**Product**
A small unarmed fixed-wing observation drone, for survey crews who map forest, pipelines and flood land far from any airfield.

**Volume**
- 300 aircraft a year

**Payload**
- Up to 3 kg.
- Usual payload: a survey camera of 0.62 kg, looking straight down. It is 66 x 112 mm and 90 mm deep, with four M3 threads at 40 x 80 mm. It takes 6 W at 12 to 17 V.
- On-board supply: 14.8 V nominal.

**Flight**
- At least 6 hours with the survey camera
- Survey speeds of 90 to 120 km/h
- 4 g in gusts and turns

**Size and mass**
- Take-off mass: 18 kg at most
- Mass without fuel: 12.5 kg
- Span: 3.5 m at most
- Carried in a van: no piece longer than 2.1 m

**Launch**
- From the crews' catapult, at up to 7 g.
- Its carriage pushes forward with two fingers, 93 mm apart between centres. They must be free to leave aft.
- Until release, two light lines steady the wing. Each pulls straight ahead with up to 50 N.

**Landing**
- In a rough clearing 100 m across, ringed by trees 10 m high. There is no runway and no ground equipment.
- Camera and airframe must be fit to fly again.

**Environment**
- Air from -30 to +40 °C, and long hours in the sun

**Safety and service**
- The crew can stop the propeller's drive from outside the aircraft, and the flight controller can stop it in the air.
- Payload, battery and control actuators can be changed without cutting anything open.

**Out of scope**
- Flight software and the ground station

**Design reasoning**

**Six hours aloft decides the engine**

I start with the energy. At 17 kg and a lift-to-drag ratio of about 10, drag is 17 N. At 100 km/h (28 m/s) that is 470 W, or about 720 W at the shaft with a propeller efficiency of 0.65. Six hours take 4.3 kWh. Batteries at 0.2 kWh/kg would weigh 22 kg, more than the whole aircraft may. A petrol four-stroke at about 0.45 kg/kWh burns 0.32 kg an hour, so 2 kg of fuel does it, before the generator's share. A two-stroke would need nearly 1 kg more.

I buy a 40 cm³ four-stroke and hang it cylinder down in a deep chin, which leaves the top of the nose low. It turns a 381 mm propeller of 330 mm pitch directly. At 8,000 rpm the pitch gives 44 m/s, comfortably above 120 km/h (33 m/s). The controller keeps the engine from exceeding that speed, by the throttle.

The wing has about 0.9 m² within a span of 3,100 mm. At 18 kg it stalls near 59 km/h (lift coefficient 1.2), and at 90 km/h it needs a coefficient of only 0.5.

**Coming down among trees**

A belly landing loses at once: gliding in over 10 m trees at 10 to 1 uses up the 100 m clearing before touchdown. So the drone stops its engine, opens a parachute and lands flat on an air cushion. That leaves the belly free of wheels and puts the wing on top.

The parachute sits behind the wing, under a sprung hatch 156 mm long. I take 6 g for its opening: 18 x 9.81 x 6 = 1,060 N. A 5 mm aluminium lug carries this into the wing's joining tube, and its heel on the rear bolt block keeps it from turning about the tube. The lug's eye has 2 x 5 x 5 = 50 mm² of section, so it sees 21 MPa. Fore and aft, the eye stands less than 30 mm from the centre of mass. A second, longer leg of the bridle runs to a wire eye behind the wing. It is slack during the opening and taut in the descent, and it levels the aircraft.

The cushion's door hangs by two hooks on two pins. One servo turns both pins away, the front one through a 6 mm shaft, and the filling cushion pushes the door straight down as its sole. A hinged door would hang in the cushion's way.

**A wing that comes apart**

At 3.1 m the wing must divide. Two halves would fit the van, but their joint would lie over the fuselage, where bending is greatest and where the bolts and the parachute's lug have to go. I choose a 680 mm centre section on four M5 bolts, and two outer panels.

At 4 g each panel lifts 260 N, centred 540 mm from its root. One bent tube, 25 x 2 mm, runs from panel to panel and gives 4.4° of dihedral. Suppose it carries all the bending as far as the innermost rib: 260 N x 836 mm, plus 12 N m from the centre section's own lift, is 229 N m. Over 770 mm³ that is about 300 MPa. 6061 would yield at 276, so the tube is 7075-T6, at about 500. Each panel has a 214 mm sleeve that slides onto the tube, and is locked by one M4 screw.

Outboard of the sleeve a 12 mm spruce spar takes over. It is 37 mm high there and sees about 92 N m, or 33 MPa, half of what spruce bears.

**Thin sheet on a wooden frame**

Each aircraft has 21 large skins and covers, so 6,300 a year. Glass-epoxy lay-up would be stiffer, but it ties up a mould for hours each time. I vacuum-form them from sheet on open tools and rout the edges. ASA stands the sun; the cowl is polycarbonate, for the engine's heat. The sheet is 1.4 mm on the fuselage, 1 on the wing, 0.85 on the tail cone and 0.45 on the tail.

Such sheet is limp, so wood must hold its shape. Laser-cut plywood formers and decks locate each other by tabs, plywood ribs shape the wing, and spruce stringers keep the wing's upper skin from buckling. Complicated pieces, such as servo covers and the parachute's box, are printed in nylon, which needs no tools at 300 a year.

Two 3 mm aluminium keels under the tank floor end in hooks that stand about 9 mm below the skin, 93 mm apart. 18 kg at 7 g is 1,236 N, and I allow 650 N for each hook. Rounding leaves a flat of about 5 x 3 mm on the hook's face, so that is 43 MPa. The fingers stay outside the skin and leave aft.

The engine stands on four rubber mounts and aluminium standoffs. Metal bushes pass through the plywood firewall, so the screws clamp no wood that could creep.

**Moving the surfaces**

One type of servo drives surfaces, throttle and latches: 0.8 N m rated, 1.3 peak. An aileron is 796 mm long and 46 deep. At 120 km/h (680 Pa), with a hinge coefficient of 0.25 at its full 22°, it needs 0.25 x 680 x 0.0366 x 0.046 = 0.29 N m. Its horn's lever shrinks from 24 mm at one end of travel to 18 at the other, so the rod carries 16 N and the 20 mm servo arm 0.32 N m. The two elevator halves together need about 0.27 N m, which their 18 mm lever turns into about 0.32 at full throw. There is no rudder: ailerons and dihedral do the steering. The throttle has ball links, because the engine moves on its rubber.

**Balance**

A gram in the tail needs nearly three in the nose. With the camera aboard, the bare layout balances too far aft, at an estimated 44% of the mean chord, against a neutral point near 50%. Moving the 2 kg engine group forward would take about 220 mm, all the length that I have left, and could not be undone for a heavy payload. So two steel weights, 1.1 kg together, are screwed to a carrier beside the engine. With them I estimate 31 to 33%. For 3 kg of payload they come off, and it balances at about 36%.

**Wires, hoses and order of building**

A 100 W generator charges a four-cell 14.8 V, 5 Ah battery. Recovery has its own regulator, and hatch, door and inflator each have their own signal. Floating plugs join as the wing panels and the tail slide home, and a slip coupling does the same for the airspeed hose. The fuel is in a bladder inside a moulded tank.

Formers and decks are bonded together round the tank, and fitted out in the open. The two fuselage shells then close over them. Afterwards the camera, its tray and the battery come out through the belly, the aileron and elevator servos behind screwed covers, the throttle servo under the screwed cowl, and the bladder through a 72 mm hand hole under the wing.

**Against the brief**

- 300 a year: not shown yet; the hours for forming, printing and gluing have to be worked out.
- Payload of 3 kg: to be tested on the tray's dampers. Within 18 kg it leaves about 2.5 litres of fuel, a little over five hours.
- Camera fit and supply: met, with four M3 screws at 40 x 80, and four cells, 14.8 V nominal, that give 12 to 16.8 V (3 to 4.2 V each) within its 12 to 17.
- 6 hours with the camera: to be tested. 3 litres is 2.2 kg, about 7 hours at 0.32 kg an hour, less what the generator takes. Its full 100 W would cost at least 0.045 kg an hour and leave six at best, so the mean electrical load must be worked out.
- 90 to 120 km/h: to be tested in flight.
- 4 g: to be tested. Joiner and spar hold by calculation, but the glued structure is unproven.
- Take-off mass: not shown yet. I estimate 17.1 kg with camera and full tank, too near 18 for a guess, so the first aircraft must be weighed. With 3 kg of payload the tank may not be filled.
- 12.5 kg without fuel: missed. I estimate 14.9 kg with camera, weights, cables and glue. The ballast is the price of a heavy wing and tail. Before release both must become lighter, the tail first, because each gram saved there also saves nearly three of ballast; how much their stiffness allows has to be worked out. If that doesn't recover all 2.4 kg, I must ask the buyer whether a heavier empty aircraft will do, if the take-off mass stays within 18 kg. The model still has the heavy wing and tail.
- Span and longest piece: met, 3,100 and 1,866 mm against 3,500 and 2,100.
- Catapult: the finger spacing is met; 7 g is to be tested.
- Steadying lines: to be tested. Each has a wire loop in the wing's nose; 50 N puts about 2 MPa on the glue of the loop's block.
- Clearing and reuse: to be tested, once the rate of descent and the wind's drift are worked out against the 100 m. The propeller has no brake, and a blade that stops downward reaches 53 mm below the chin, so it may break. I therefore set the propeller on its shaft so that the engine's compression stops it with both blades level; the landing trials must show whether it does so every time. If not, it needs a brake.
- -30 to +40 °C and sun: to be tested. From 20 to -30 °C, ASA shrinks about 5 mm over a wing panel and spruce hardly at all, so I must first work out the stress in sheet and glue. The battery must also be kept from charging below freezing.
- Stopping the engine: met, by a switch on the fuselage's right side and a relay that the autopilot holds shut.
- Service: met for payload, battery and control servos. The tail bolts lie behind the parachute's box, so parting the tail is workshop work.

design.py (build123d, millimetres) builds the pieces and their assembly, and ends with product, the parts list, where each made piece names the folder of its shop programs. Its other words: bodies: what moves as one, the first standing still; joins: how the copies of a body hold; joints: a tree, each at 0 in the pose drawn; after: joints that move first; holds_by: the pair that keeps a setting, or hand, or load; stops: copies that meet at the end of a range; loops: pins that close a linkage; cables: drawn only; order: each copy with the way it comes from, and how far; show: about six seconds of the product at work; stands: false if it is held, hung or bolted down; comes_out: pulls right out; yearly: how many are made in a year; spec: the ratings, loads, sizes and flows of such a product; drives: what moves each axis; tools: tool points with their payload; balances: it walks, flies, swims or balances. Part 1 of 6:

FILE: design.py
"""Fixed-wing observation drone: unarmed airframe, engine, controls, recovery gear and a survey camera.

x runs forward from the spinner's tip, y to the left wing, z up from the thrust line.
"""
import functools
import math
from bisect import bisect
from collections import namedtuple

from build123d import *
from build123d.topology.shape_core import SkipClean

THRUST_HEIGHT = 220
BOND, THICK_BOND, PARTING = 0.1, 0.18, 0.08  # glue lines: usual, on the free side of a formed skin, and half of the one between two shells
SEAM, WING_SEAM = 0.4, 0.6  # gaps round covers, and between the wing's sections
DRAFT, SPARE = 3, 8  # of the hull's halves, and the length formed beyond their ends
RIGHT, LEFT = -1, 1
SIDES = (LEFT, RIGHT)

# Holes and threads: ISO 273 medium clearance, ISO metric coarse, and pilots for tapping screws of 2.2 and 2.9
M3_CLEAR, M4_CLEAR, M5_CLEAR, NUT_HOLE = 3.4, 4.5, 5.5, 6.5
M4, M4_CORE, M5, M5_CORE, M5_PITCH = 4, 3.3, 5, 4.2, 0.8
SMALL_PILOT, LARGE_PILOT = 1.6, 2.1
CHAMFER, LEAD_IN = 0.5, 2

# Fuselage: x, half width, bottom, top, fullness above and below (2 is an ellipse)
HULL = ((-60, 25, -11, 26, 2, 2), (-69, 31, -33, 31, 2, 2), (-80, 38, -60, 37, 2, 2.2), (-100, 51, -96, 46, 2.1, 2.5),
        (-135, 69, -127, 58, 2.3, 2.7), (-195, 82, -137, 72, 2.4, 2.9), (-270, 88, -135, 79, 2.6, 3), (-330, 91, -130, 82, 2.8, 3.1),
        (-390, 92, -127, 87, 3, 3.2), (-460, 93, -125, 105, 3.2, 3.2), (-540, 93, -123, 117, 3.4, 3.2), (-690, 93, -121, 117, 3.4, 3.2),
        (-800, 92, -119, 101, 2.9, 2.9), (-900, 91, -109, 95, 2.4, 2.4), (-1000, 90, -96, 86, 2, 2), (-1020, 89, -94, 85, 2, 2))
CONE = ((-1000, 90, -96, 86, 2, 2), (-1845, 21, 4, 46, 2, 2))
NOSE_X, COWL_X, JOINT_X, END_X = -69, -330, -1000, -1845
HULL_WALL, CONE_WALL = 1.4, 0.85
SADDLE_Z = 107
NOTCH_R = 7
BELLY_Z, BELLY_FRONT, BELLY_REAR = -112, -337, -797
COVER_R, COVER_FLARE = 20, (45, 20)  # the covers' corners clear the routed ones of the shells
VENT_FRONT, VENT_LENGTH, VENT_BAR, VENT_Z, VENT_TILT = -880, 34, 12, -106, 7
OUTLET_X, OUTLET_Z = -275, -125
INLET_AT, INLET_D = (-36, -127), 152
SIDE_OPENING = ((-300, 0), (-255, -26), (-222, -87), (-288, -90), (-312, -56))
HATCH_AT, HATCH_TILT, HATCH_LENGTH = (-980, 0, 60), 7, 158
HATCH_GAP, HATCH_HALVES, HATCH_OPEN = 1, (60, 57), 160
CAMERA_PORT, PANE_D, PANE_T, PANE_Z, PANE_RIM = 54, 60, 2, -120.4, 4
BUMPER_X, BUMPER_ANGLE, BUMPER_D, BUMPER_H = (-356, -428), 157, 8, 5  # those on the right
TOP_Z, TOP_FRONT, TOP_REAR, TOP_HALVES, TOP_NOTCH = 62, -337, -486, (58, 78), (44, 96, 20)
TOP_SCREW_X, TOP_SCREW_Z, RAIL_ENDS, RAIL_REACH = (-366, -410), 67, (-359, -478), 9
TAIL_COVER_AT, TAIL_COVER_SIZE, TAIL_COVER_T, TAIL_WINDOW, TAIL_SCREW_X = (-1520, 14), (78, 44), 1.2, (57, 36), 33.5
LEDGE_T, LEDGE_W, BOSS_D, BOSS_H, BOSS_PILOT = 3, 6, 7, 7, 1.7
CAP_SPIGOT, CAP_WALL = 8, 1.2

# Frame of the fuselage
THIN_PLY, PLY, THICK_PLY, BLOCK_PLY = 3, 4, 6, 12
FIREWALL_X, FRONT_X, TANK_X, BAY_X, REAR_X = -333, -497, -702, -802, -997
CONE_X, RING_X, SERVO_FORMER_X, FIN_FORMER_X, POST_X = -1003, -1240, -1470, -1575, -1678
DECK_Z, FLOOR_Z, RADIO_Z, BAY_Z = -16.5, -56.5, -20, -71.5
TAB_Y, TAB_W, TAB_PLAY = 36, 20, 0.2
SEAT_FRONT, SEAT_REAR, SEAT_WINDOW, GASKET_T = -488, -725, ((-595, 0), 100, 76, 6), 1
SEAT_PLUG_X = -586
SEAT_RAIL_ENDS, SEAT_RAIL_Y, SEAT_RAIL_H = (-536, -690), 39, 7
WING_BOLTS = [(x, side * 24) for x in (-516, -668) for side in SIDES]
JOINT_Z = -5
JOINT_BOLTS = [(side * 50, JOINT_Z + up * 50) for up in (1, -1) for side in SIDES]
JOINT_DOWELS = [(side * 74, JOINT_Z) for side in SIDES]
JOINT_PLUG, AERIAL_PLUG, JOINT_WINDOW = (-66, 20), (66, 20), 104
COWL_SCREW_ANGLES = (55, 135)
RING_WIDTH, RING_GAP = 14, 44
CLEAT_W, CLEAT_H, INSERT_D, INSERT_LENGTH = 30, 14, 5, 8
CLEAT_X = (FIREWALL_X - THICK_PLY / 2 - BLOCK_PLY / 2, FRONT_X + PLY / 2 + BLOCK_PLY / 2)
KEEL_T, KEEL_Y, KEEL_Z, KEEL_BOTTOM, KEEL_PITCH = 3, 46.5, -82, -100, 76
HOOK_X, HOOK_ROOT, HOOK_FOOT, HOOK_RAKE, HOOK_TOE, HOOK_PLAY = -522, -118, -126, 2, 12, 3
BRIDLE_D, LANYARD_D, LANYARD_AT = 3, 2, (22, 87)
HANG_X, FOLDS, FOLD_PITCH, FOLD_FRONT = -555, 5, 7.5, -866  # the centre of mass lies between -543 and -567; the long leg's slack lies in folds on the pack
SHACKLE_D, SHACKLE_WIDTH, SHACKLE_LENGTH, SHACKLE_DROOP, LUG_BORE = 5, 10, 24, 11, 6
FORK_AT, FORK_WIRE, FORK_WIDTH, FORK_LENGTH, FORK_NUT = (-928, 20), 4, 15, 36, (7, 12)
ANCHOR_Y, ANCHOR_Z, ANCHOR_LEGS, ANCHOR_LEG, ANCHOR_WIRE, ANCHOR_THREAD = -7, 83, 24, 28, 4, 10
HATCH_RIB_Z, HATCH_RIB_HALF, SPINE_DEPTH = 82, 36, 12
CATCH_AT, CATCH_SIZE, CATCH_PLAY = (-5, 5), (22, 36), (0.3, 1)  # about the latch pin; play under and over it
HINGE_SCREW_X, HINGE_SCREW_Y, HINGE_BLOCK = 6.5, 20, (56, 16)
DOOR_SERVO_Z, DOOR_RIBS, DOOR_RIB_TOP, DOOR_RIB_HALF, DOOR_CATCH = -90, (-517, -773), -107, 32, ((-5, -106), 22, 14, 3)
DOOR_BATTEN_Y, DOOR_BATTEN_H, DOOR_DROP, DOOR_PLAY = 24, 10, 180, (0.05, 1)  # the door hangs on its pins
LATCH_SHAFT_D, LATCH_SHAFT_END, LATCH_BUSH_D, FRONT_PIN = 6, FRONT_X + 5, 8, 8
CRANK_T, CRANK_END, CRANK_HUB, CRANK_LENGTH, CRANK_SCREW_Z, CRANK_PLAY = 3, 8, 12, 12, 7.5, 0.3
CUSHION_ENDS, CUSHION_HALF, CUSHION_GAP, CUSHION_TOP = (-527, TANK_X + 6), 44, 5, 8
INFLATOR_AT, INFLATOR_SIZE = (26, -78), (30, 20, 16)
BATTEN_W, BATTEN_T, BATTEN_BEVEL, BATTEN_LENGTH = 8, 4, 0.4, 564
COWL_SPINE, COWL_KEEL, COWL_STRIP_H = (-112, -314), (-130, -268), 6
FRONT_WINDOW = ((0, 48.5), 128, 67, 24)
CAMERA_COVER = (BELLY_FRONT - 1, FRONT_X - PLY / 2 + SEAM, 63, None)  # front, rear, and the half widths at round corners
CUSHION_DOOR = (FRONT_X - PLY / 2 - SEAM, BELLY_REAR + 1, None, 36)
FIREWALL_WAYS, FUEL_WAY, CABLE_HOLE, HOSE_HOLE = [(side * 58, 6) for side in SIDES], (61, 30), 16, 8
DECK_WAY_Y, DECK_WAYS = 81, ((-380, 40), (-435, 32))
LOOM_Y, LOOM_Z = 80, 14
STRAP_W, STRAP_T = 16, 1

# Flying surfaces, by the inside of their skins: root nose and tail, sweeps, tip, and heights as parts of the chord
Foil = namedtuple("Foil", "nose lead tail trail span tip setback wall above below plus")
WING_X, WING_CHORD, INCIDENCE, DIHEDRAL, CENTRE_HALF = -418, 350, 2, 4.4, 340
WING_WALL, TAIL_WALL = 1, 0.45
CENTRE = Foil(-WING_WALL, 0, -WING_CHORD, 0, 2 * CENTRE_HALF, 1, 0, WING_WALL, 0.091, None, 0)
PANEL = Foil(-WING_WALL, 5, -WING_CHORD, 1.4, 1214, 170, 215, WING_WALL, 0.091, None, 0)
TAIL = Foil(180, 8, -48, 0, 452, 48, 85, TAIL_WALL, 0.048, 0.048, 0)
FIN = Foil(670, 59.5, 0, 0, 319, 25, 16, TAIL_WALL, 0.017, 0.017, 2.5)
TAIL_AT, FIN_AT, FIN_LEAN, FIN_ROOT, FIN_FOOT = (-1772, 0, 24), (-1812, 0, 48), 11.5, -8, -1322
TIP_CORNER = 15
CUFF = ((-1302, 0.3, 5), (-1314, 0.6, 6), (-1326, 2.5, 7), (-1338, 6, 8), (-1360, 9, 9), (-1420, 13, 10), (-1600, 19, 11), (-1780, 21, 11), (-1806, 18, 10),
        (-1816, 5, 8), (-1826, 0.8, 6), (-1836, 0.3, 5))  # the blend at the fin's root: x, height over the cone, width beside the fin
CUFF_DEPTH, CUFF_LIP, CUFF_GAP, CUFF_SLOT, CUFF_SLOT_ENDS = 9.5, 0.8, 0.3, 3.6, (5, 4)
CUFF_ENDS = ((-1398, 90, 38), (-1805, 28, 25))  # seen from above, two half ellipses: x of the middle, and half axes
TRIM_R = 2  # inside corners of routed edges

# Inside the wing and the tail
SPAR_X, SPAR_T = -121, 12
JOINER_X, JOINER_Z, JOINER_D, JOINER_WALL, JOINER_BEND_Y, JOINER_BEND_R, JOINER_OUT = -145, 11, 25, 2, 318, 400, 210
SLEEVE_D, SLEEVE_WALL, SLEEVE_LENGTH = 28, 1.3, 214
LOCK_Y, LOCK_THREAD = 188, 12
JOINER_END_IN, JOINER_END_OUT, JOINER_END_D = 30, 3, JOINER_D - 2 * JOINER_WALL - 2 * BOND
CHEEK_T, CHEEK_H, CHEEK_PLAY = 14, 35, 0.4
EDGE_DEPTH, EDGE_GLUE = 8, 0.15
STRINGER_W, STRINGER_H, TENON_HOLE, TENON_H, TENON_LENGTH = 4, 8, 8, 7, 5.5
NOSE_SHARE, PANEL_SHARES, CENTRE_SHARES = 0.17, (0.5, 0.66), (0.17, 0.33, 0.5, 0.66)  # where stringers lie along the chord
LUG_T, LUG_EYE, LUG_HOLE, LUG_RIM, LUG_FOOT, LUG_HEEL = 5, (-120, 40), 9, 5, (-104, -140), 14
DOWEL_AT, DOWEL_D = (-265, 6), 6
HOSE_AT = (-178, 12)
PLUG_AT, PLUG_W, PLUG_H, PLUG_DEPTH, PLUG_PLAY = (-205, 10), 22, 10, 14, 0.2
PLUG_NOSE, PLUG_FLOAT, PLUG_LEAD_IN = (17, 5, 6), 0.4, 0.8
HOSE_OUT = (-22, -30)
CENTRE_RIBS = (44, 190)
PANEL_RIBS = (209, 400, 620, 834, 1030)
TAIL_RIBS, TAIL_SPAR_HALF, SPAR_END = (40, 160, 280, 402), 410, 1060
BLOCK_T, BLOCK_W = 9, 40
NOSE_BLOCK, NOSE_BLOCK_X, NOSE_Z = (44, 18, 10), -25, 3
FIN_NECKS, POST_TOP, WHIP_SEAT = {FIN_FORMER_X: 8, POST_X: 5}, 338, 12
FIN_RIBS, FIN_NOSE_RIB, FIN_RIB_END = (140, 235), 150, 20

# Control surfaces; angles count trailing edge up
CONTROL_CHORD, CONTROL_GAP, AILERON_T, ELEVATOR_T, END_GAP = 48, 1.8, 13, 10.6, 2
AILERON_FROM, AILERON_LENGTH = 32, 796
ELEVATOR_FROM, ELEVATOR_LENGTH = 29, 369
REAR_SPAR_T = 6
REAR_SPAR_X = CONTROL_GAP + 0.3 + REAR_SPAR_T / 2
AILERON_POSE, ELEVATOR_POSE, THROW = {LEFT: -6, RIGHT: -11}, 5, 22
AILERON_HINGES, ELEVATOR_HINGES = (50, 290, 520, 750), (75, 325)
HINGE_D, HINGE_BARREL = 4, 12
WIRE_D, WIRE_R, WIRE_HALF, WIRE_LEG = 3, 4.5, 45, 22
WIRE_CORNERS = [(-WIRE_LEG, WIRE_HALF), (0, WIRE_HALF), (0, -WIRE_HALF), (-WIRE_LEG, -WIRE_HALF)]
LEVER_T, LEVER_R, LEVER_Y = 2.5, 18, 5
HORN_AT, HORN_BASE, HORN_SCREWS = (-8, -23), 1.5, [(-20, side * 6) for side in SIDES]

# Servos of standard size (40 x 20, holes at 48 x 10) and their rods
SERVO_FRONT, SERVO_BACK, SERVO_W, SERVO_UNDER, SERVO_OVER, SERVO_TAB = 10, -30, 20, 27, 10, 2.5
SERVO_HOLES = [(x, side * 5) for x in (14, -34) for side in SIDES]
LEAD_NOTCH, LEAD_PLUG, LEAD_PLUG_NOSE = (8, 3.4), (8, 4, 12), (6, 2.4, 5)
DOUBLER_SIZE = (62, 32)
ARM_Z, ARM_T, ARM_R = 15.25, 2.5, 20
ROD_D, ROD_R, ROD_LEG, ROD_HOLE = 3, 4.5, 12, 3.1
KEEPER_D, KEEPER_T = 7, 3
BALL_D, BALL_RISE, LINK_LENGTH, LINK_THREAD, LINK_ROD = 5, 6, 18, 10, 40
AILERON_ROD_Y, AILERON_SERVO_X = 246, 100
ELEVATOR_SERVO = (242, -4)
THROTTLE_AT, THROTTLE_Y, THROTTLE_SERVO_X, THROTTLE_SWING = (-238, -85), 45, -298, 37.5
LATCH_Z, LATCH_OPEN, LATCH_D, LATCH_PIN, HATCH_RIB_X = 44, 90, 6, 20, -836
COVER_T, COVER_L, COVER_W, COVER_AT = 1.4, 78, 74, (AILERON_SERVO_X + 10, AILERON_ROD_Y - 14)
COVER_SCREWS = [(COVER_AT[0] + a * (COVER_L / 2 - 5), COVER_AT[1] + b * (COVER_W / 2 - 5)) for a in SIDES for b in SIDES]
FAIRING_FRONT, FAIRING_REAR, FAIRING_NOSE, FAIRING_W, FAIRING_H = 156, 56, 44, 20, 16

# Power plant
PROP_D, PROP_PITCH, PROP_X, PROP_POSE, HUB_D, HUB_T = 381, 330, -53, 90, 34, 18  # posed as the engine's compression stops it, with both blades level
BLADE = ((10, 20, 12, 25), (30, 22, 10, 32), (55, 29, 7, 90), (85, 31, 5, 90), (120, 28, 3.6, 90), (155, 22, 2.4, 90), (180, 14, 1.4, 90),
         (PROP_D / 2, 8, 0.8, 90))  # radius, chord, thickness, steepest angle
SPINNER_D, SPINNER_BASE, SPINNER_RIM, SPINNER_FLANK = 62, -64, 12, 65
SPINNER_WALL, SPINNER_FLOOR, SPINNER_SEAT, SPINNER_SINK, SLOT_W, SLOT_DEPTH = 2, -15, -5, 7.5, 28, 21
PLATE_X, PLATE_T, SPIGOT_D, SHOULDER_R = SPINNER_BASE - 2, 4, SPINNER_D - 2 * SPINNER_WALL - 0.1, 0.4
SHAFT_D, SHAFT_END, DRIVE_X = 8, -28, -83  # M8 x 1.25 propeller shaft
CYLINDER_X, BACK_X, PORT_X, PORT_Y, PORT_SCREW = -178, -214, -212, 14, 14
SPARK_CAP = (-214, 0, -118)
SILENCER_Y, PIPE_ROOT, PIPE_TIP, PIPE_D, PIPE_BORE = -42, -262, (-282, -97, -75), 12, 9
PIPE_BOSS, PIPE_THREAD = 24, 8  # M12 x 0.75
PORT_BOLTS = [(side * PORT_Y, THROTTLE_AT[1] + up * PORT_SCREW) for side in SIDES for up in SIDES]
ENGINE_BOLTS = [(a * 15, b * 15) for a in SIDES for b in SIDES]
MOUNTS = [(a * 36, b * 36) for a in SIDES for b in SIDES]
BRACKET_T, MOUNT_D, MOUNT_H, MOUNT_STUD, STANDOFF_D, STANDOFF_THREAD = 5, 20, 15, 12, 14, 14
SPREADER_T, SPREADER_HALF, SPREADER_FOOT, SPREADER_WINDOW = 3, 44, 32, ((0, -2), 28, 56, 8)
CRUSH_D, CRUSH_FLANGE, CRUSH_T = 10, 24, 2.5
CARRIER_T, CARRIER_R, CARRIER_HALF, CARRIER_RIM, CARRIER_WAIST, CARRIER_NOTCH = 4, 5, 52, 9, 40, 48
WEIGHT_T, WEIGHT_CORNER, WEIGHT_SCREW_X, WEIGHT_SCREW_Z = 25, 3, -137, (-18, -50)
WEIGHT_FRONT, WEIGHT_BACK = ((-132, 16), (-115, -30), (-124, -75)), ((-154, -75), (-154, -29), (-145, -20), (-145, 16))  # x and z
STANDOFF_X, CARRIER_X = COWL_X + SPREADER_T, BACK_X - BRACKET_T - MOUNT_H - CARRIER_T
STANDOFF_LENGTH, STANDOFF_DRILLED = CARRIER_X - STANDOFF_X, STANDOFF_THREAD + 3
SHIELD_Y, SHIELD_SIZE, SHIELD_FOOT, SHIELD_T, SHIELD_R = -14, (68, 44), 18, 1.5, 2
SHIELD_HOLES = [(SHIELD_FOOT - 6, way * 14) for way in SIDES]
IGNITION_Z, CHARGER_Z, CHARGER_SIZE, BOX_HOLES, BOX_THREAD = 0, 43, (28, 56, 60), [(-6, side * 20) for side in SIDES], 9

# Equipment
TANK_SIZE, TANK_R, TANK_WALL, TANK_DRAFT, TANK_MID, TANK_NECK = (180, 148, 140), 24, 3, 1, (FRONT_X + TANK_X) / 2, (22, 34, 12)
NECK_R, NECK_RISE, STOPPER_TUBES = 6, 26, ((0, 6), (5, -3), (-5, -3))
BLADDER_WALL, BLADDER_NECK, HAND_HOLE = 0.5, 20, 72
CUP_ENDS, CUP_W, CUP_H, CUP_WALL, CUP_DRAIN_X = (-452, -505), 40, 8, 1.2, -462
FUEL_BARB, AIR_BARB, BARB_LENGTH = 3.5, 3, 8  # for hoses of 3 and 2.5 bore
TANK_STRAPS, TANK_PAD, TANK_PAD_Z = (TANK_MID + 47, TANK_MID - 47), (24, 80, 13), -18
CLUNK_AT, CLUNK_Y, CLUNK_D, CLUNK_LENGTH = TANK_MID - 56, 19, 12, 22
BATTERY_SIZE, BATTERY_X, BATTERY_STRAPS, PAD_T = (34, 110, 62), -366, (22, -22), 5  # it passes the belly's opening, behind the cleat and ahead of the camera
STOP_X, STOP_Y, STOP_SIZE = BATTERY_X - 5, BATTERY_SIZE[1] / 2 + 0.5 + THIN_PLY / 2, (26, 20)
BATTERY_PLUG_AT = (46, -84)
CAMERA_X, CAMERA_SIZE = -440, (66, 112, 42)
CAMERA_SCREWS = [(a * 20, b * 40) for a in SIDES for b in SIDES]
DAMPERS = [(x, side * y) for x, y in ((-395, 40), (-484, 47)) for side in SIDES]  # beyond the camera, where a key reaches them from below
DAMPER_D, DAMPER_H, DAMPER_WAIST, DAMPER_BORE = 16, 10, 10, 6
TRAY_T, TRAY_EAR, TRAY_WINDOW, SMALL_NUT_HOLE = 2, 17, (46, 60), 5.5
BOARD_SIZE, BOARD_CORNER, BOARD_X, BOARD_T, BOARD_LIFT = (80, 120), 3, -388, 1.6, 8
BOARD_HOLES = [(a * 35, b * 55) for a in SIDES for b in SIDES]
BOARD_PLUGS = {"battery": (17, 51), "charger": (0, 51), "camera": (-18, 53), "throttle": (34, 34), "ignition": (34, -36), "green lamp": (20, -54),
               "blue lamp": (2, -54), "switch": (-22, -54), "autopilot": (-34, 0), "wing": (-34, -24.5), "latch": (-34, 21), "door": (-34, 32),
               "cushion": (-33, 44), "tail": (-34, -41.5), "recovery": (34, 14)}
AUTOPILOT_X, AUTOPILOT_SIZE, AUTOPILOT_PAD = -462, (44, 80, 18), 3
PACK_X, PACK_SIZE = -909, (130, 114, 141)
BOX_PLAY, BOX_WALL, BOX_R, BOX_FLOOR_R, BOX_BOLTS = 1.2, 1.2, 16, 14, (-868, -950)

# Fittings in the skin: x, angle from the top toward the left, hole
POD_FITTINGS = {"green lamp": (-368, -101, 6), "blue lamp": (-426, -104, 6), "switch": (-444, -99, 7.2), "static port": (-812, -121, 6),
                "main switch": (-392, 100, 12.2), "charge socket": (-364, 112, 12.2), "filler": (-440, 63, 10.2), "vent": (-464, 65, 10.2),
                "drain": (-452, 84, 6.2)}  # those on the left
VALVES, VALVE_THREAD, VALVE_DEPTH = ("filler", "vent"), 10, 12  # M10 x 0.75
TOP_FITTINGS, HOSE_LIFT = {"air nipple": (-346, -19, 6.2), "hose guide": (-394, -18, 6.2)}, 9
CONE_FITTINGS = {"red lamp": (-1046, -172, 6), "short aerial": (-1086, -173, 6.2), "long aerial": (-1204, -172, 6.2), "satellite aerial": (-1118, -9, 6)}
WING_LAMP_AT = (-163, 304)
LOOP_Y, LOOP_W, LOOP_OUT, LOOP_IN, LOOP_WIRE = 311, 28, 41, 30, 2.5
LOOP_LEG = LOOP_OUT - LOOP_W / 2 + LOOP_IN
NOSE_BLOCK_END = CENTRE_HALF - LOOP_Y - THICK_PLY / math.cos(math.radians(DIHEDRAL)) - NOSE_Z * math.tan(math.radians(DIHEDRAL))
PITOT_Y, PITOT_OUT, PITOT_D, PITOT_LENGTH, PITOT_WALL = 464, 20, 3, 130, 0.5
SKID_AT, SKID_SIZE = (-236, 1182), (50, 8, 6)
LONG_AERIAL, SHORT_AERIAL = ((4, -7, 64), (-17, -23, 149.8)), ((-6, -9, 52),)
AERIALS, BULKHEAD_THREAD = ("short aerial", "long aerial"), 6  # M6 x 0.75 on aerials and nipples
SWITCHES = {"switch": (7, 14), "main switch": (12, 18), "charge socket": (12, 14)}  # thread at 0.75 pitch, and depth behind the skin
WHIP_D, WHIP_OUT, WHIP_IN = 2, 24, 22


def tan(degrees):
    return math.tan(math.radians(degrees))


def turned(point, degrees):
    """A point (x, z) turned about y."""
    c, s = math.cos(math.radians(degrees)), math.sin(math.radians(degrees))
    return point[0] * c + point[1] * s, point[1] * c - point[0] * s


def spread(first, last, count):
    return [first + (last - first) * k / count for k in range(count + 1)]


def curve(points):
    return Edge.make_spline([Vector(p) for p in points], parameters=list(range(len(points))))


def closed(*runs):
    """A wire through runs of points: each run a smooth curve, with straight lines from one to the next."""
    edges = []
    for run, after in zip(runs, runs[1:] + runs[:1]):
        if len(run) > 1:
            edges.append(curve(run))
        if (Vector(run[-1]) - Vector(after[0])).length > 1e-6:
            edges.append(Edge.make_line(run[-1], after[0]))
    return Wire(edges)


def outline(*runs):
    face = Face(closed(*runs))
    return face if face.normal_at().Z > 0 else -face


def frame(origin, x_dir=(1, 0, 0), z_dir=(0, 0, 1)):
    return Plane(origin, x_dir, z_dir).location


def on_side(place, side, flip="y"):
    """A place on the left, or its mirror image on the right for a piece that is symmetric along its own axis flip."""
    if side == LEFT:
        return place
    plane = Plane(place)
    origin, x, z = (Vector(v.X, -v.Y, v.Z) for v in (plane.origin, plane.x_dir, plane.z_dir))
    return frame(origin, -x if flip == "x" else x, -z if flip == "z" else z)


def pair(place, flip="y"):
    return [on_side(place, side, flip) for side in SIDES]


def point(place, *at):
    return (place * Pos(*at)).position


# ---------------------------------------------------------------- the fuselage's form

@functools.cache
def hull_sizes(rows, x):
    """The row at x, on curves that pass through the given rows and never overshoot them."""
    k = min(max(bisect([-row[0] for row in rows], -x) - 1, 0), len(rows) - 2)
    rates = [[(v - u) / (b[0] - a[0]) for u, v in zip(a[1:], b[1:])] for a, b in zip(rows, rows[1:])]
    slopes = [rates[0], *([2 * p * q / (p + q) if p * q > 0 else 0 for p, q in zip(a, b)] for a, b in zip(rates, rates[1:])), rates[-1]]
    h = rows[k + 1][0] - rows[k][0]
    t = (x - rows[k][0]) / h
    return [(1 + 2 * t) * (1 - t) ** 2 * a + t * (1 - t) ** 2 * h * p + t * t * (3 - 2 * t) * b + t * t * (t - 1) * h * q
            for a, b, p, q in zip(rows[k][1:], rows[k + 1][1:], slopes[k], slopes[k + 1])]


def hull_surface(rows, x, angle):
    half, bottom, top, above, below = hull_sizes(rows, x)
    sin, cos = math.sin(math.radians(angle)), math.cos(math.radians(angle))
    n = above if cos > 0 else below
    r = (abs(sin) ** n + abs(cos) ** n) ** (-1 / n)
    y = half * r * sin
    return Vector(x, y, (top + bottom) / 2 + ((top - bottom) / 2 - y * tan(DRAFT)) * r * cos)


def hull_normal(rows, x, angle):
    along = hull_surface(rows, x + 0.5, angle) - hull_surface(rows, x - 0.5, angle)
    return along.cross(hull_surface(rows, x, angle + 0.1) - hull_surface(rows, x, angle - 0.1)).normalized()


@functools.cache
def hull_point(rows, x, angle, inset=0.0):
    """The point of the left side at x, so many degrees from the top and so far inside the skin."""
    normal = hull_normal(rows, x, angle)
    way = Vector(0, normal.Y if 0 < angle < 180 else 0, normal.Z)
    return hull_surface(rows, x, angle) - way * (inset / way.dot(normal))


def hull_half(rows, x, inset=0.0):
    return [hull_point(rows, x, angle, inset) for angle in spread(0, 180, 24)]


def hull_stations(rows, front, rear):
    """Closer together where the nose rounds off."""
    if rows is CONE:
        return [front, rear]
    return [front + (rear - front) * (0.2 * t + 0.8 * t * t) for t in spread(0, 1, 36)] if front > NOSE_X else spread(front, rear, round((front - rear) / 15))


def hull_angle(rows, x, inset, beyond):
    """The angle from the top at which beyond(point) turns true."""
    low, high = 0, 180
    for _ in range(20):
        middle = (low + high) / 2
        low, high = (low, middle) if beyond(hull_point(rows, x, middle, inset)) else (middle, high)
    return high


def hull_width(x, z, inset):
    return hull_point(HULL, x, hull_angle(HULL, x, inset, lambda p: p.Z < z), inset).Y


def on_hull(rows, x, angle, lift=0.0):
    """A place on the skin, with z outward and x forward."""
    normal = hull_normal(rows, x, abs(angle))
    forward = Vector(1, 0, 0) - normal * normal.X
    return on_side(frame(hull_surface(rows, x, abs(angle)) + normal * lift, forward, normal), LEFT if angle > 0 else RIGHT)


@functools.cache
def hull_skin(rows, front, rear, wall, side, sunk=0.0):
    flip = lambda points: [Vector(p.X, side * p.Y, p.Z) for p in points]
    return Solid.make_loft([closed(flip(hull_half(rows, x, sunk)), flip(hull_half(rows, x, sunk + wall))[::-1]) for x in hull_stations(rows, front, rear)])


@functools.cache
def hull_room(rows, front, rear, inset):
    halves = [hull_half(rows, x, inset) for x in hull_stations(rows, front, rear)]
    return Solid.make_loft([closed(half, [Vector(p.X, -p.Y, p.Z) for p in half[::-1]]) for half in halves])


def former_outline(x, thickness, more=0.0):
    """The inside of the fuselage over a former's thickness, less the glue line, as (y, z)."""
    rows, wall = (CONE, CONE_WALL) if x < JOINT_X else (HULL, HULL_WALL)
    faces = [hull_half(rows, x + way * thickness / 2, wall + BOND + more) for way in SIDES]
    middle = (faces[0][0].Z + faces[0][-1].Z) / 2
    half = [min(((p.Y, p.Z) for p in both), key=lambda p: math.hypot(p[0], p[1] - middle)) for both in zip(*faces)]
    return outline(half, [(-y, z) for y, z in half[::-1]])


def cone_top(x, y=0.0, inset=0.0):
    return hull_point(CONE, x, hull_angle(CONE, x, inset, lambda p: p.Y >= y or p.Z < hull_sizes(CONE, x)[2] - hull_sizes(CONE, x)[0]), inset).Z


# ---------------------------------------------------------------- the form of wing, tailplane and fin

def plan(foil, y):
    """Nose, tail and the share of full thickness at y."""
    out = max(y - foil.span + foil.tip, 0) / foil.tip
    nose = foil.nose - y * tan(foil.lead) - foil.setback * (1 - math.sqrt(1 - (0.96 * out) ** 2))
    return nose, foil.tail + y * tan(foil.trail), 1 - 0.99 * out ** 5


def foil_height(foil, s, y, side):
    """Distance of the skin's inside from the chord plane, a share s of the chord behind the nose. The wing's underside is flat."""
    nose, tail, full = plan(foil, y)
    s = min(max(s, 0), 1)
    blunt = math.sqrt(1 - max(1 - 5 * s, 0) ** 2)
    share = foil.above if side > 0 else foil.below
    if share is None:
        return (tan(INCIDENCE) * (nose - tail) * (1 - s) * full) * blunt + PARTING
    naca = 2.969 * math.sqrt(s) - 1.26 * s - 3.516 * s ** 2 + 2.843 * s ** 3 - 1.036 * s ** 4
    return (share * (nose - tail) + foil.plus) * naca * full + PARTING


def inside(foil, x, y, side):
    nose, tail, _ = plan(foil, abs(y))
    return foil_height(foil, (nose - x) / (nose - tail), abs(y), side)


def foil_points(foil, y, side, out=0.0):
    """One side of the section at y from nose to tail, so far outside the skin's inside."""
    def at(t, y):
        nose, tail, _ = plan(foil, y)
        return Vector(nose - t * t * (nose - tail), y, foil_height(foil, t * t, y, side))
    points = []
    for t in spread(0, 1, 20):
        normal = (at(t, y) - at(t, y - 0.01)).cross(at(min(t + 1e-4, 1), y) - at(max(t - 1e-4, 0), y)).normalized()
        way = Vector(normal.X if t < 1 else 0, 0, normal.Z if t > 0 else 0)
        p = at(t, y) + way * (out / way.dot(normal))
        points.append(Vector(p.X, y, side * p.Z))
    return points


def foil_stations(foil, root):
    """The spans of the straight part, and of the tip."""
    straight = foil.span - foil.tip
    return [root, straight], [straight + foil.tip * math.sin(math.radians(a)) / math.sin(math.radians(70)) for a in spread(0, 70, 12)]


def foil_section(foil, y, side, way=1):
    outer, inner = ([Vector(p.X, way * p.Y, p.Z) for p in foil_points(foil, y, side, out)] for out in (foil.wall, 0))
    return closed(outer, inner[::-1])


def foil_skin(foil, side, root=0, way=1):
    return [Solid.make_loft([foil_section(foil, y, side, way) for y in spans]) for spans in foil_stations(foil, root)]


def web_outline(foil, place, thickness, *runs, glue=BOND):
    """A rib or spar about the plane place (y up), through runs of x, less the glue line."""
    def edge(x, side):
        z = 0
        for _ in range(3):
            z += side * (min(inside(foil, p.X, p.Y, side) - side * p.Z for p in (point(place, x, z, way * thickness / 2) for way in SIDES)) - glue)
        return x, z
    return outline(*([edge(x, 1) for x in run] for run in runs), *([edge(x, -1) for x in run[::-1]] for run in runs[::-1]))


def rib_outline(foil, place, thickness, front, rear, glue=BOND):
    return web_outline(foil, place, thickness, [front + (rear - front) * t * t for t in spread(0, 1, 16)], glue=glue)


def ruling(foil, share, y):
    """A place under the upper skin, with x outward and z along the straight line at that share of the chord."""
    def at(share, y):
        nose, tail, _ = plan(foil, y)
        return Vector(nose - share * (nose - tail), y, foil_height(foil, share, y, 1))
    outboard = at(share, y + 1) - at(share, y)
    return frame(at(share, y), (at(share - 0.001, y) - at(share + 0.001, y)).cross(outboard), outboard) * Pos(-BOND, 0, 0)


def edge_place(foil, y):
    """The flat back of a leading edge strip, with x along the edge and z forward."""
    sweep = Rot(0, 0, foil.lead)
    return Pos(plan(foil, y)[0], y, 0) * sweep * frame((-EDGE_DEPTH, 0, 0), (0, 1, 0), (1, 0, 0))


def edge_back(foil, y):
    return plan(foil, y)[0] - EDGE_DEPTH / math.cos(math.radians(foil.lead))


def edge_section(foil, first, along):
    """The strip's section as (y, z), from its lower back corner over the nose to the upper one."""
    place = edge_place(foil, first)
    def corner(t):
        z = (EDGE_DEPTH - EDGE_GLUE) * (1 - t * t)
        p = point(place, along, 0, z + EDGE_GLUE)
        return math.copysign(max(inside(foil, p.X, p.Y, 1 if t > 0 else -1) - BOND, 0), t), z
    return [corner(t) for t in spread(-1, 1, 20)]


def across(y):
    """The plane of a rib."""
    return Plane.XZ.offset(-y).location


def along(x):
    """The plane of a spar or a former."""
    return Plane.YZ.offset(x).location


def fin_half(x, z):
    p = point(FIN_LOCAL.inverse(), x, 0, z)
    return inside(FIN, p.X, p.Y, 1)


def fin_top(x):
    return FIN_AT[2] + min((FIN.span - (x - FIN_AT[0]) * math.sin(math.radians(FIN_LEAN))) / math.cos(math.radians(FIN_LEAN)),
                           (FIN.nose / math.cos(math.radians(FIN_LEAN)) - (x - FIN_AT[0]) * (1 + tan(FIN.lead) * tan(FIN_LEAN))) / (tan(FIN.lead) - tan(FIN_LEAN)))


# ---------------------------------------------------------------- places

AIR = Pos(0, 0, THRUST_HEIGHT)
FLAT_DROP = PARTING + WING_WALL
WING = AIR * Pos(WING_X, 0, SADDLE_Z + GASKET_T + FLAT_DROP - turned((-WING_CHORD, 0), -INCIDENCE)[1]) * Rot(0, -INCIDENCE, 0)
PANEL_LOCAL = Pos(0, CENTRE_HALF, 0) * Rot(DIHEDRAL, 0, 0)
PANEL_AT = WING * PANEL_LOCAL
HINGE_PLAN = Pos(plan(PANEL, AILERON_FROM)[1], AILERON_FROM, 0) * Rot(0, 0, -PANEL.trail)
AILERON_LOCAL = HINGE_PLAN * Pos(0, 0, -FLAT_DROP) * Rot(0, INCIDENCE, 0) * Pos(CONTROL_CHORD, 0, AILERON_T / 2)
AILERON_AT = PANEL_AT * AILERON_LOCAL
TAIL_PLACE = AIR * Pos(*TAIL_AT)
TAIL_SPAR_X = POST_X - TAIL_AT[0]
FIN_LOCAL = Pos(*FIN_AT) * Rot(0, FIN_LEAN, 0) * Rot(90, 0, 0)
CUFF_LOCAL = Pos(0, 0, cone_top(0) - CUFF_DEPTH) * Rot(0, -math.degrees(math.atan2(CONE[0][3] - CONE[1][3], CONE[0][0] - CONE[1][0])), 0)
HATCH_LOCAL = Pos(*HATCH_AT) * Rot(0, -HATCH_TILT, 0)
HATCH_HINGE_X, HINGE_LEAF, HINGE_HALF, HINGE_RISE, HINGE_EAR = HATCH_AT[0] - 3, 15, 14, 5.3, -4
RIDGE = [hull_surface(HULL, HATCH_HINGE_X + way * HINGE_LEAF, 0) for way in (-1, 0, 1)]
HATCH_HINGE = AIR * Pos(*(RIDGE[0] + RIDGE[2]) / 2) * Rot(0, -math.degrees(math.atan2(RIDGE[2].Z - RIDGE[0].Z, 2 * HINGE_LEAF)), 0) * Pos(0, 0, HINGE_RISE)
HINGE_SCREWS = [HATCH_HINGE * Pos(way * HINGE_SCREW_X, side * HINGE_SCREW_Y, HINGE_EAR) for way in (-1, 1) for side in SIDES]
HINGE_BLOCK_X = [REAR_X + (THICK_PLY + BLOCK_T) / 2 + k * 2 * HINGE_SCREW_X for k in (0, 1)]
HINGE_BLOCK_Z = [hull_sizes(HULL, x - BLOCK_T / 2)[2] for x in HINGE_BLOCK_X]
JOINER_RISE = point(PANEL_LOCAL, 0, 0, JOINER_Z)
JOINER_LOW = JOINER_RISE.Z - (JOINER_RISE.Y - JOINER_BEND_Y) * tan(DIHEDRAL)
JOINER_END = point(PANEL_LOCAL, 0, JOINER_OUT, JOINER_Z)
JOINER_CORNERS = [(0, y, z - JOINER_LOW) for y, z in ((-JOINER_END.Y, JOINER_END.Z), (-JOINER_BEND_Y, JOINER_LOW), (JOINER_BEND_Y, JOINER_LOW), (JOINER_END.Y, JOINER_END.Z))]
SLEEVE_HOLE = Pos(SLEEVE_D / 2, 0, LOCK_Y) * Rot(0, 90, 0)
JOINER_END_HOLE = Pos(JOINER_END_D / 2, 0, LOCK_Y - JOINER_OUT - 2 * BOND) * Rot(0, 90, 0)
BOLT_BLOCK_Z = SADDLE_Z + GASKET_T + WING_WALL + BOND / 2 + BLOCK_PLY / 2
LATCH_SERVO = AIR * frame((BAY_X - PLY / 2, 0, LATCH_Z), (0, 1, 0), (-1, 0, 0))
LATCH_ARM = AIR * frame((BAY_X - PLY / 2, 0, LATCH_Z), (0, 0, 1), (-1, 0, 0))
DOOR_SERVO = AIR * frame((BAY_X + PLY / 2, 0, DOOR_SERVO_Z), (0, 1, 0), (1, 0, 0))
DOOR_ARM = AIR * frame((BAY_X + PLY / 2, 0, DOOR_SERVO_Z), (0, 0, -1), (1, 0, 0))
CRANK_X = (DOOR_RIBS[0] + FRONT_PIN / 2, BAY_X + PLY / 2 + ARM_Z + ARM_T / 2 + LATCH_PIN)
CRANKS = [AIR * frame((x, 0, DOOR_SERVO_Z), (0, 0, -1), (1, 0, 0)) for x in CRANK_X]
CRANK_HOLE = Pos(CRANK_HUB / 2, 0, CRANK_SCREW_Z) * Rot(0, 90, 0)
LATCH_SHAFT_LENGTH = LATCH_SHAFT_END - CRANK_X[1]
LATCH_SHAFT_HOLES = [Pos(LATCH_SHAFT_D / 2, 0, x - CRANK_X[1] + CRANK_SCREW_Z) * Rot(0, 90, 0) for x in CRANK_X]
CHEEK_ENDS = (THICK_PLY + CHEEK_PLAY / 2, PANEL_RIBS[0] - BLOCK_T / 2 - CHEEK_PLAY / 2)
STRINGER_FROM, CENTRE_STRINGER_FROM = THICK_PLY + 0.5, CENTRE_RIBS[0] - THICK_PLY / 2
STRINGER_TO = {"nose": PANEL_RIBS[2] + THIN_PLY, "panel": PANEL_RIBS[3] + THIN_PLY, "centre": CENTRE_HALF - THICK_PLY - 3}
EDGES = {"panel": (PANEL, THICK_PLY + 1, 1030), "centre": (CENTRE, 8 - CENTRE_HALF, 2 * CENTRE_HALF - 16), "tail": (TAIL, 2, 400), "fin": (FIN, 142, 296)}  # first span, length
PIPE_AXIS = Plane((PIPE_ROOT, SILENCER_Y, THROTTLE_AT[1]), z_dir=Vector(PIPE_TIP) - Vector(PIPE_ROOT, SILENCER_Y, THROTTLE_AT[1])).location
PIPE_LENGTH = round(math.dist(PIPE_TIP, PIPE_AXIS.position)) - PIPE_BOSS
COWL_SCREW_X = COWL_X + BLOCK_PLY / 2
COWL_SCREWS = {side: [on_hull(HULL, COWL_SCREW_X, side * angle) for angle in COWL_SCREW_ANGLES] for side in SIDES}
CLEAT_SCREWS = [Pos(x, 0, min(hull_sizes(HULL, x + way * 3)[1] for way in SIDES)) * Rot(180, 0, 0) for x in CLEAT_X]
CLEAT_Z = [max(hull_point(HULL, x + way * BLOCK_PLY / 2, 180, HULL_WALL).Z for way in SIDES) + BOND for x in CLEAT_X]
ANCHOR_HOLES = [Pos(BAY_X + way * ANCHOR_LEGS / 2, ANCHOR_Y, hull_sizes(HULL, BAY_X)[2] + 2) for way in SIDES]
POD_PLACES = {name: on_hull(HULL, x, angle, BOND / 2) for name, (x, angle, _) in POD_FITTINGS.items()}
TOP_PLACES = {name: on_hull(HULL, x, angle, BOND / 2) for name, (x, angle, _) in TOP_FITTINGS.items()}
TOP_SCREWS = {side: [on_hull(HULL, x, side * hull_angle(HULL, x, 0, lambda p: p.Z < TOP_SCREW_Z)) for x in TOP_SCREW_X] for side in SIDES}
TAIL_COVER_SCREWS = [on_hull(CONE, TAIL_COVER_AT[0] + way * TAIL_SCREW_X, 88) for way in SIDES]
KEEL_TABS = [TANK_MID + k * KEEL_PITCH for k in (1, 0, -1)]
SHIELD_LOCAL = frame((COWL_X, SHIELD_Y, THROTTLE_AT[1]), (0, -1, 0), (1, 0, 0))
SHIELD_SCREWS = [SHIELD_LOCAL * Pos(x, y, SHIELD_T) for x, y in SHIELD_HOLES]
BOX_SCREWS = [(y, z - x) for z in (IGNITION_Z, CHARGER_Z) for x, y in BOX_HOLES]
CONE_PLACES = {name: on_hull(CONE, x, angle, BOND / 2) for name, (x, angle, _) in CONE_FITTINGS.items()}
THROTTLE_PLATE_Y = THROTTLE_Y - ARM_Z - PLY / 2
TAIL_PLATE_Y, TAIL_PLATE_Z = LEVER_Y - ARM_Z - PLY / 2, TAIL_AT[2] + ELEVATOR_SERVO[1]
TANK_Z = FLOOR_Z + THIN_PLY / 2 + TANK_SIZE[2] / 2
TANK_MOUTH = Pos(TANK_SIZE[0] / 2 + TANK_NECK[2], 0, NECK_RISE) * Rot(0, 90, 0)
TANK_TOP = Pos(0, 0, TANK_SIZE[2] / 2)
CUP_Z = FRONT_WINDOW[0][1] - FRONT_WINDOW[2] / 2
TRAY_Z = DECK_Z - (THIN_PLY + DAMPER_H) / 2
BOX_Z = BAY_Z + THIN_PLY / 2
BATTERY_Z = DECK_Z - THIN_PLY / 2 - PAD_T - BATTERY_SIZE[2] / 2
BOARD_Z = DECK_Z + THIN_PLY / 2 + BOARD_LIFT

# A servo's arm, a rod and the pin of what it moves, all in one plane y of a frame whose y axis is the hinge
Linkage = namedtuple("Linkage", "place y servo arm pin pose throw side")
LINKAGES = {
    "left aileron": Linkage(AILERON_AT, AILERON_ROD_Y, (AILERON_SERVO_X, WING_WALL + (SERVO_W - AILERON_T) / 2), -ARM_R, HORN_AT, AILERON_POSE[LEFT], THROW, LEFT),
    "right aileron": Linkage(AILERON_AT, AILERON_ROD_Y, (AILERON_SERVO_X, WING_WALL + (SERVO_W - AILERON_T) / 2), -ARM_R, HORN_AT, AILERON_POSE[RIGHT], THROW, RIGHT),
    "elevator": Linkage(TAIL_PLACE, LEVER_Y, ELEVATOR_SERVO, -ARM_R, (0, -LEVER_R), ELEVATOR_POSE, THROW, LEFT),
    "throttle": Linkage(AIR * Pos(THROTTLE_AT[0], 0, THROTTLE_AT[1]), THROTTLE_Y, (THROTTLE_SERVO_X - THROTTLE_AT[0], 0), ARM_R, (0, ARM_R), 0, THROTTLE_SWING, LEFT)}


def arm_tip(link, angle):
    return tuple(a + b for a, b in zip(link.servo, turned((0, link.arm), angle)))


def rod_length(link):
    return round(math.dist(arm_tip(link, 0), link.pin))


def arm_angle(link, deflection):
    """The servo's angle at a deflection of what it moves."""
    miss = lambda angle: math.dist(arm_tip(link, angle), turned(link.pin, deflection)) - rod_length(link)
    angle = deflection
    for _ in range(8):
        angle -= miss(angle) * 0.01 / (miss(angle + 0.01) - miss(angle))
    return angle


def in_plane(link, at):
    return link.place * Pos(at[0], link.y, at[1])


def servo_place(link):
    return on_side(in_plane(link, link.servo) * frame((0, -ARM_Z, 0), (-1, 0, 0), (0, 1, 0)), link.side)


def arm_place(link):
    return on_side(in_plane(link, link.servo) * Rot(0, arm_angle(link, link.pose), 0) * frame((0, -ARM_Z, 0), (0, 0, link.arm), (0, 1, 0)), link.side)


def rod_ends(link):
    return arm_tip(link, arm_angle(link, link.pose)), turned(link.pin, link.pose)


def rod_place(link):
    a, b = rod_ends(link)
    return on_side(in_plane(link, a) * Rot(0, math.degrees(math.atan2(b[1] - a[1], a[0] - b[0])), 0), link.side, "z")

def keeper_places(link):
    return [on_side(in_plane(link, end) * Pos(0, -ARM_T / 2 - 2 * BOND, 0) * Rot(90, 0, 0), link.side) for end in rod_ends(link)]


def batten_place(angle):
    """Behind the cone's upper (0) or lower (180) seam, with x outward and z aft."""
    front, rear = (hull_point(CONE, x, angle, CONE_WALL + BOND) for x in (CONE_X - THICK_PLY / 2 - 1, FIN_FORMER_X))
    return frame(front, (rear - front).cross(Vector(0, -1 if angle == 0 else 1, 0)), rear - front)


def aileron_place(side, local=Pos(), moving=True):
    return on_side(AILERON_AT * Rot(0, AILERON_POSE[side] * moving, 0) * local, side)


def elevator_place(side, local=Pos(), moving=True):
    return on_side(TAIL_PLACE * Rot(0, ELEVATOR_POSE * moving, 0) * local, side)


def skid_place():
    at = lambda dx, dy: Vector(SKID_AT[0] + dx, SKID_AT[1] + dy, -inside(PANEL, SKID_AT[0] + dx, SKID_AT[1] + dy, -1))
    forward = at(1, 0) - at(-1, 0)
    return frame(at(0, 0), forward, (at(0, 1) - at(0, -1)).cross(forward)) * Pos(0, 0, WING_WALL + 2 * BOND)


# ---------------------------------------------------------------- features that many pieces share

def holes(d, *places):
    with Locations(*places):
        Circle(d / 2, mode=Mode.SUBTRACT)


def window(at, width, height, radius=10):
    with Locations(at):
        RectangleRounded(width, height, radius, mode=Mode.SUBTRACT)


def notch(width, height, *places):
    with Locations(*places):
        Rectangle(width, height, mode=Mode.SUBTRACT)


def tab_slots(thickness, angle, *places):
    """Slots for tabs, with a relief at each end."""
    with Locations(*(Pos(*at) * Rot(0, 0, angle) for at in places)):
        notch(TAB_W + TAB_PLAY, thickness + TAB_PLAY, (0, 0))
        holes(thickness + 2, *((way * (TAB_W - thickness - 3) / 2, 0) for way in SIDES))


def deck_slots(z):
    tab_slots(THIN_PLY, 0, *((side * TAB_Y, z) for side in SIDES))


def servo_pocket(place):
    with Locations(place):
        notch(SERVO_FRONT - SERVO_BACK + 1, SERVO_W + 1, ((SERVO_FRONT + SERVO_BACK) / 2, 0))
        notch(*LEAD_NOTCH, (SERVO_BACK, 0))
        holes(SMALL_PILOT, *SERVO_HOLES)


def bore(place, d, depth, above=2):
    """A hole down the z axis of place."""
    with Locations(place * Pos(0, 0, (above - depth) / 2)):
        Cylinder(d / 2, depth + above, mode=Mode.SUBTRACT)


def screw_boss(place, under):
    """A boss for a tapping screw, behind a ledge that begins so far under the skin."""
    with Locations(place * Pos(0, 0, -under - (BOSS_H + LEDGE_T / 2) / 2)):
        Cylinder(BOSS_D / 2, BOSS_H - LEDGE_T / 2)
    bore(place, BOSS_PILOT, under + BOSS_H + 1)


def rod(a, b, d, mode=Mode.ADD):
    a, b = Vector(a), Vector(b)
    with Locations(Plane((a + b) / 2, z_dir=b - a)):
        Cylinder(d / 2, (b - a).length, mode=mode)


def block(x, y, z, mode=Mode.ADD):
    """A box between pairs of x, y and z."""
    with Locations(tuple(sum(ends) / 2 for ends in (x, y, z))):
        Box(*(abs(b - a) for a, b in (x, y, z)), mode=mode)


def steps(*rows):
    """The half section of a round piece, in the plane XZ, from rows (diameter, from z, to z)."""
    corners = [(0, rows[0][1]), *((d / 2, z) for d, *ends in rows for z in ends), (0, rows[-1][2])]
    return Plane.XZ * outline(*([corner] for corner in corners))


def cut_through(trim, plane=Plane.XY):
    extrude([plane * face for face in trim.faces()], amount=200, both=True, mode=Mode.SUBTRACT)


# ---------------------------------------------------------------- fuselage shells

def hull_piece(rows, front, rear, wall, side, front_gap, rear_gap):
    """A half shell between two stations, less the glue line and the gaps at its ends."""
    with BuildPart() as half:
        add(hull_skin(rows, front + SPARE, rear - SPARE, wall, side))
        block((front - front_gap, rear + rear_gap), (side * PARTING, side * 100), (-140, SADDLE_Z - BOND), Mode.INTERSECT)
    return half.part


def pod_trim():
    """Equipment bay, parachute bay, belly bay and two air outlets, as seen from the side."""
    with BuildSketch() as trim:
        with Locations((TOP_REAR, TOP_Z)):
            RectangleRounded(TOP_FRONT - TOP_REAR, 60, NOTCH_R, align=Align.MIN)
        with Locations(Pos(HATCH_AT[0], HATCH_AT[2]) * Rot(0, 0, HATCH_TILT)):
            RectangleRounded(HATCH_LENGTH, 50, NOTCH_R, align=Align.MIN)
        with Locations((BELLY_REAR, BELLY_Z)):
            RectangleRounded(BELLY_FRONT - BELLY_REAR, 40, NOTCH_R, align=(Align.MIN, Align.MAX))
        with Locations(Pos(VENT_FRONT, VENT_Z) * Rot(0, 0, -VENT_TILT)):
            with Locations((0, 0), (-VENT_LENGTH - VENT_BAR, 0)):
                RectangleRounded(VENT_LENGTH, 30, NOTCH_R, align=Align.MAX)
    return trim.sketch


def hinge_hole(leaf, side):
    """Where a screw of the hatch's hinge enters the skin."""
    return AIR.inverse() * HINGE_SCREWS[2 * leaf + SIDES.index(side)] * Pos(0, 0, -4)


def pod_holes(side):
    fittings = [(POD_PLACES[name], d) for name, (_, angle, d) in POD_FITTINGS.items() if angle * side > 0]
    return fittings + [(place, ANCHOR_WIRE + 0.2) for place in ANCHOR_HOLES if side == RIGHT] + [(hinge_hole(0, side), M3_CLEAR)]


def make_pod_shell(side):
    half, trim = hull_piece(HULL, COWL_X, JOINT_X, HULL_WALL, side, BOND, BOND), pod_trim()
    with BuildPart() as shell:
        add(half)
        cut_through(trim, Plane.XZ)
        for place, d in pod_holes(side):
            bore(place, d, 8)
    return shell.part


def make_left_pod_shell():
    return make_pod_shell(LEFT)


def make_right_pod_shell():
    return make_pod_shell(RIGHT)


def cowl_trim(side):
    """Cooling air inlet and outlet, and on the right the opening over the silencer."""
    with BuildSketch() as trim:
        with Locations(INLET_AT):
            Circle(INLET_D / 2)
        with Locations((OUTLET_X, OUTLET_Z)):
            RectangleRounded(80, 40, NOTCH_R, align=Align.MAX)
    if side == LEFT:
        return trim.sketch
    peak, front, toe, heel, rear = SIDE_OPENING
    with BuildSketch() as opening:
        with BuildLine():
            ThreePointArc(peak, front, toe)
            Line(toe, heel)
            ThreePointArc(heel, rear, peak)
        make_face()
        fillet(opening.vertices(), NOTCH_R)
    return trim.sketch + opening.sketch


def make_cowl(side):
    half, trim = hull_piece(HULL, NOSE_X, COWL_X, HULL_WALL, side, 0, SEAM), cowl_trim(side)
    with BuildPart() as cowl:
        add(half)
        cut_through(trim, Plane.XZ)
        for place in COWL_SCREWS[side]:
            bore(place, M3_CLEAR, 4)
    return cowl.part


def make_left_cowl():
    return make_cowl(LEFT)


def make_right_cowl():
    return make_cowl(RIGHT)


def seam_strip(ends, angle):
    """It lies behind the seam of the cowl's halves."""
    edge = [hull_point(HULL, x, angle, HULL_WALL + BOND) for x in spread(*ends, 12)]
    back = [hull_point(HULL, x, angle, HULL_WALL + BOND + COWL_STRIP_H) for x in spread(*ends, 12)]
    drop = Vector(0, 0, hull_point(HULL, ends[1], angle).Z - hull_point(HULL, ends[1], abs(angle - 3.5)).Z)
    with BuildPart() as strip:
        with BuildSketch():
            add(outline([(p.X, (p - drop).Z) for p in edge], [(p.X, p.Z) for p in back[::-1]]))
        extrude(amount=BLOCK_T / 2, both=True)
    return strip.part


def make_cowl_spine():
    return seam_strip(COWL_SPINE, 0)


def make_cowl_keel():
    return seam_strip(COWL_KEEL, 180)


BATTEN_SECTION = [(0, 0), (-BATTEN_BEVEL, BATTEN_W / 2), (-BATTEN_T, BATTEN_W / 2), (-BATTEN_T, -BATTEN_W / 2), (-BATTEN_BEVEL, -BATTEN_W / 2)]


def make_cone_batten():
    """It backs a seam of the tail cone, and lines up its formers."""
    with BuildPart() as batten:
        with BuildSketch():
            Polygon(*BATTEN_SECTION, align=None)
        extrude(amount=BATTEN_LENGTH)
    return batten.part


def batten_notches(x):
    for angle, way in ((0, 1), (180, -1)):
        z = hull_point(CONE, x - THIN_PLY / 2, angle, CONE_WALL + 2 * BOND + BATTEN_T).Z
        notch(BATTEN_W + TAB_PLAY, 20, (0, z + way * 10))


def neck_z(x):
    """The height at which the fin's posts leave the tail cone."""
    return cone_top(x - PLY / 2, FIN_NECKS[x] + 0.3, CONE_WALL) - 0.3


def tail_cover_face(more):
    with Locations(TAIL_COVER_AT):
        RectangleRounded(*(size + 2 * more for size in TAIL_COVER_SIZE), 6 + more)
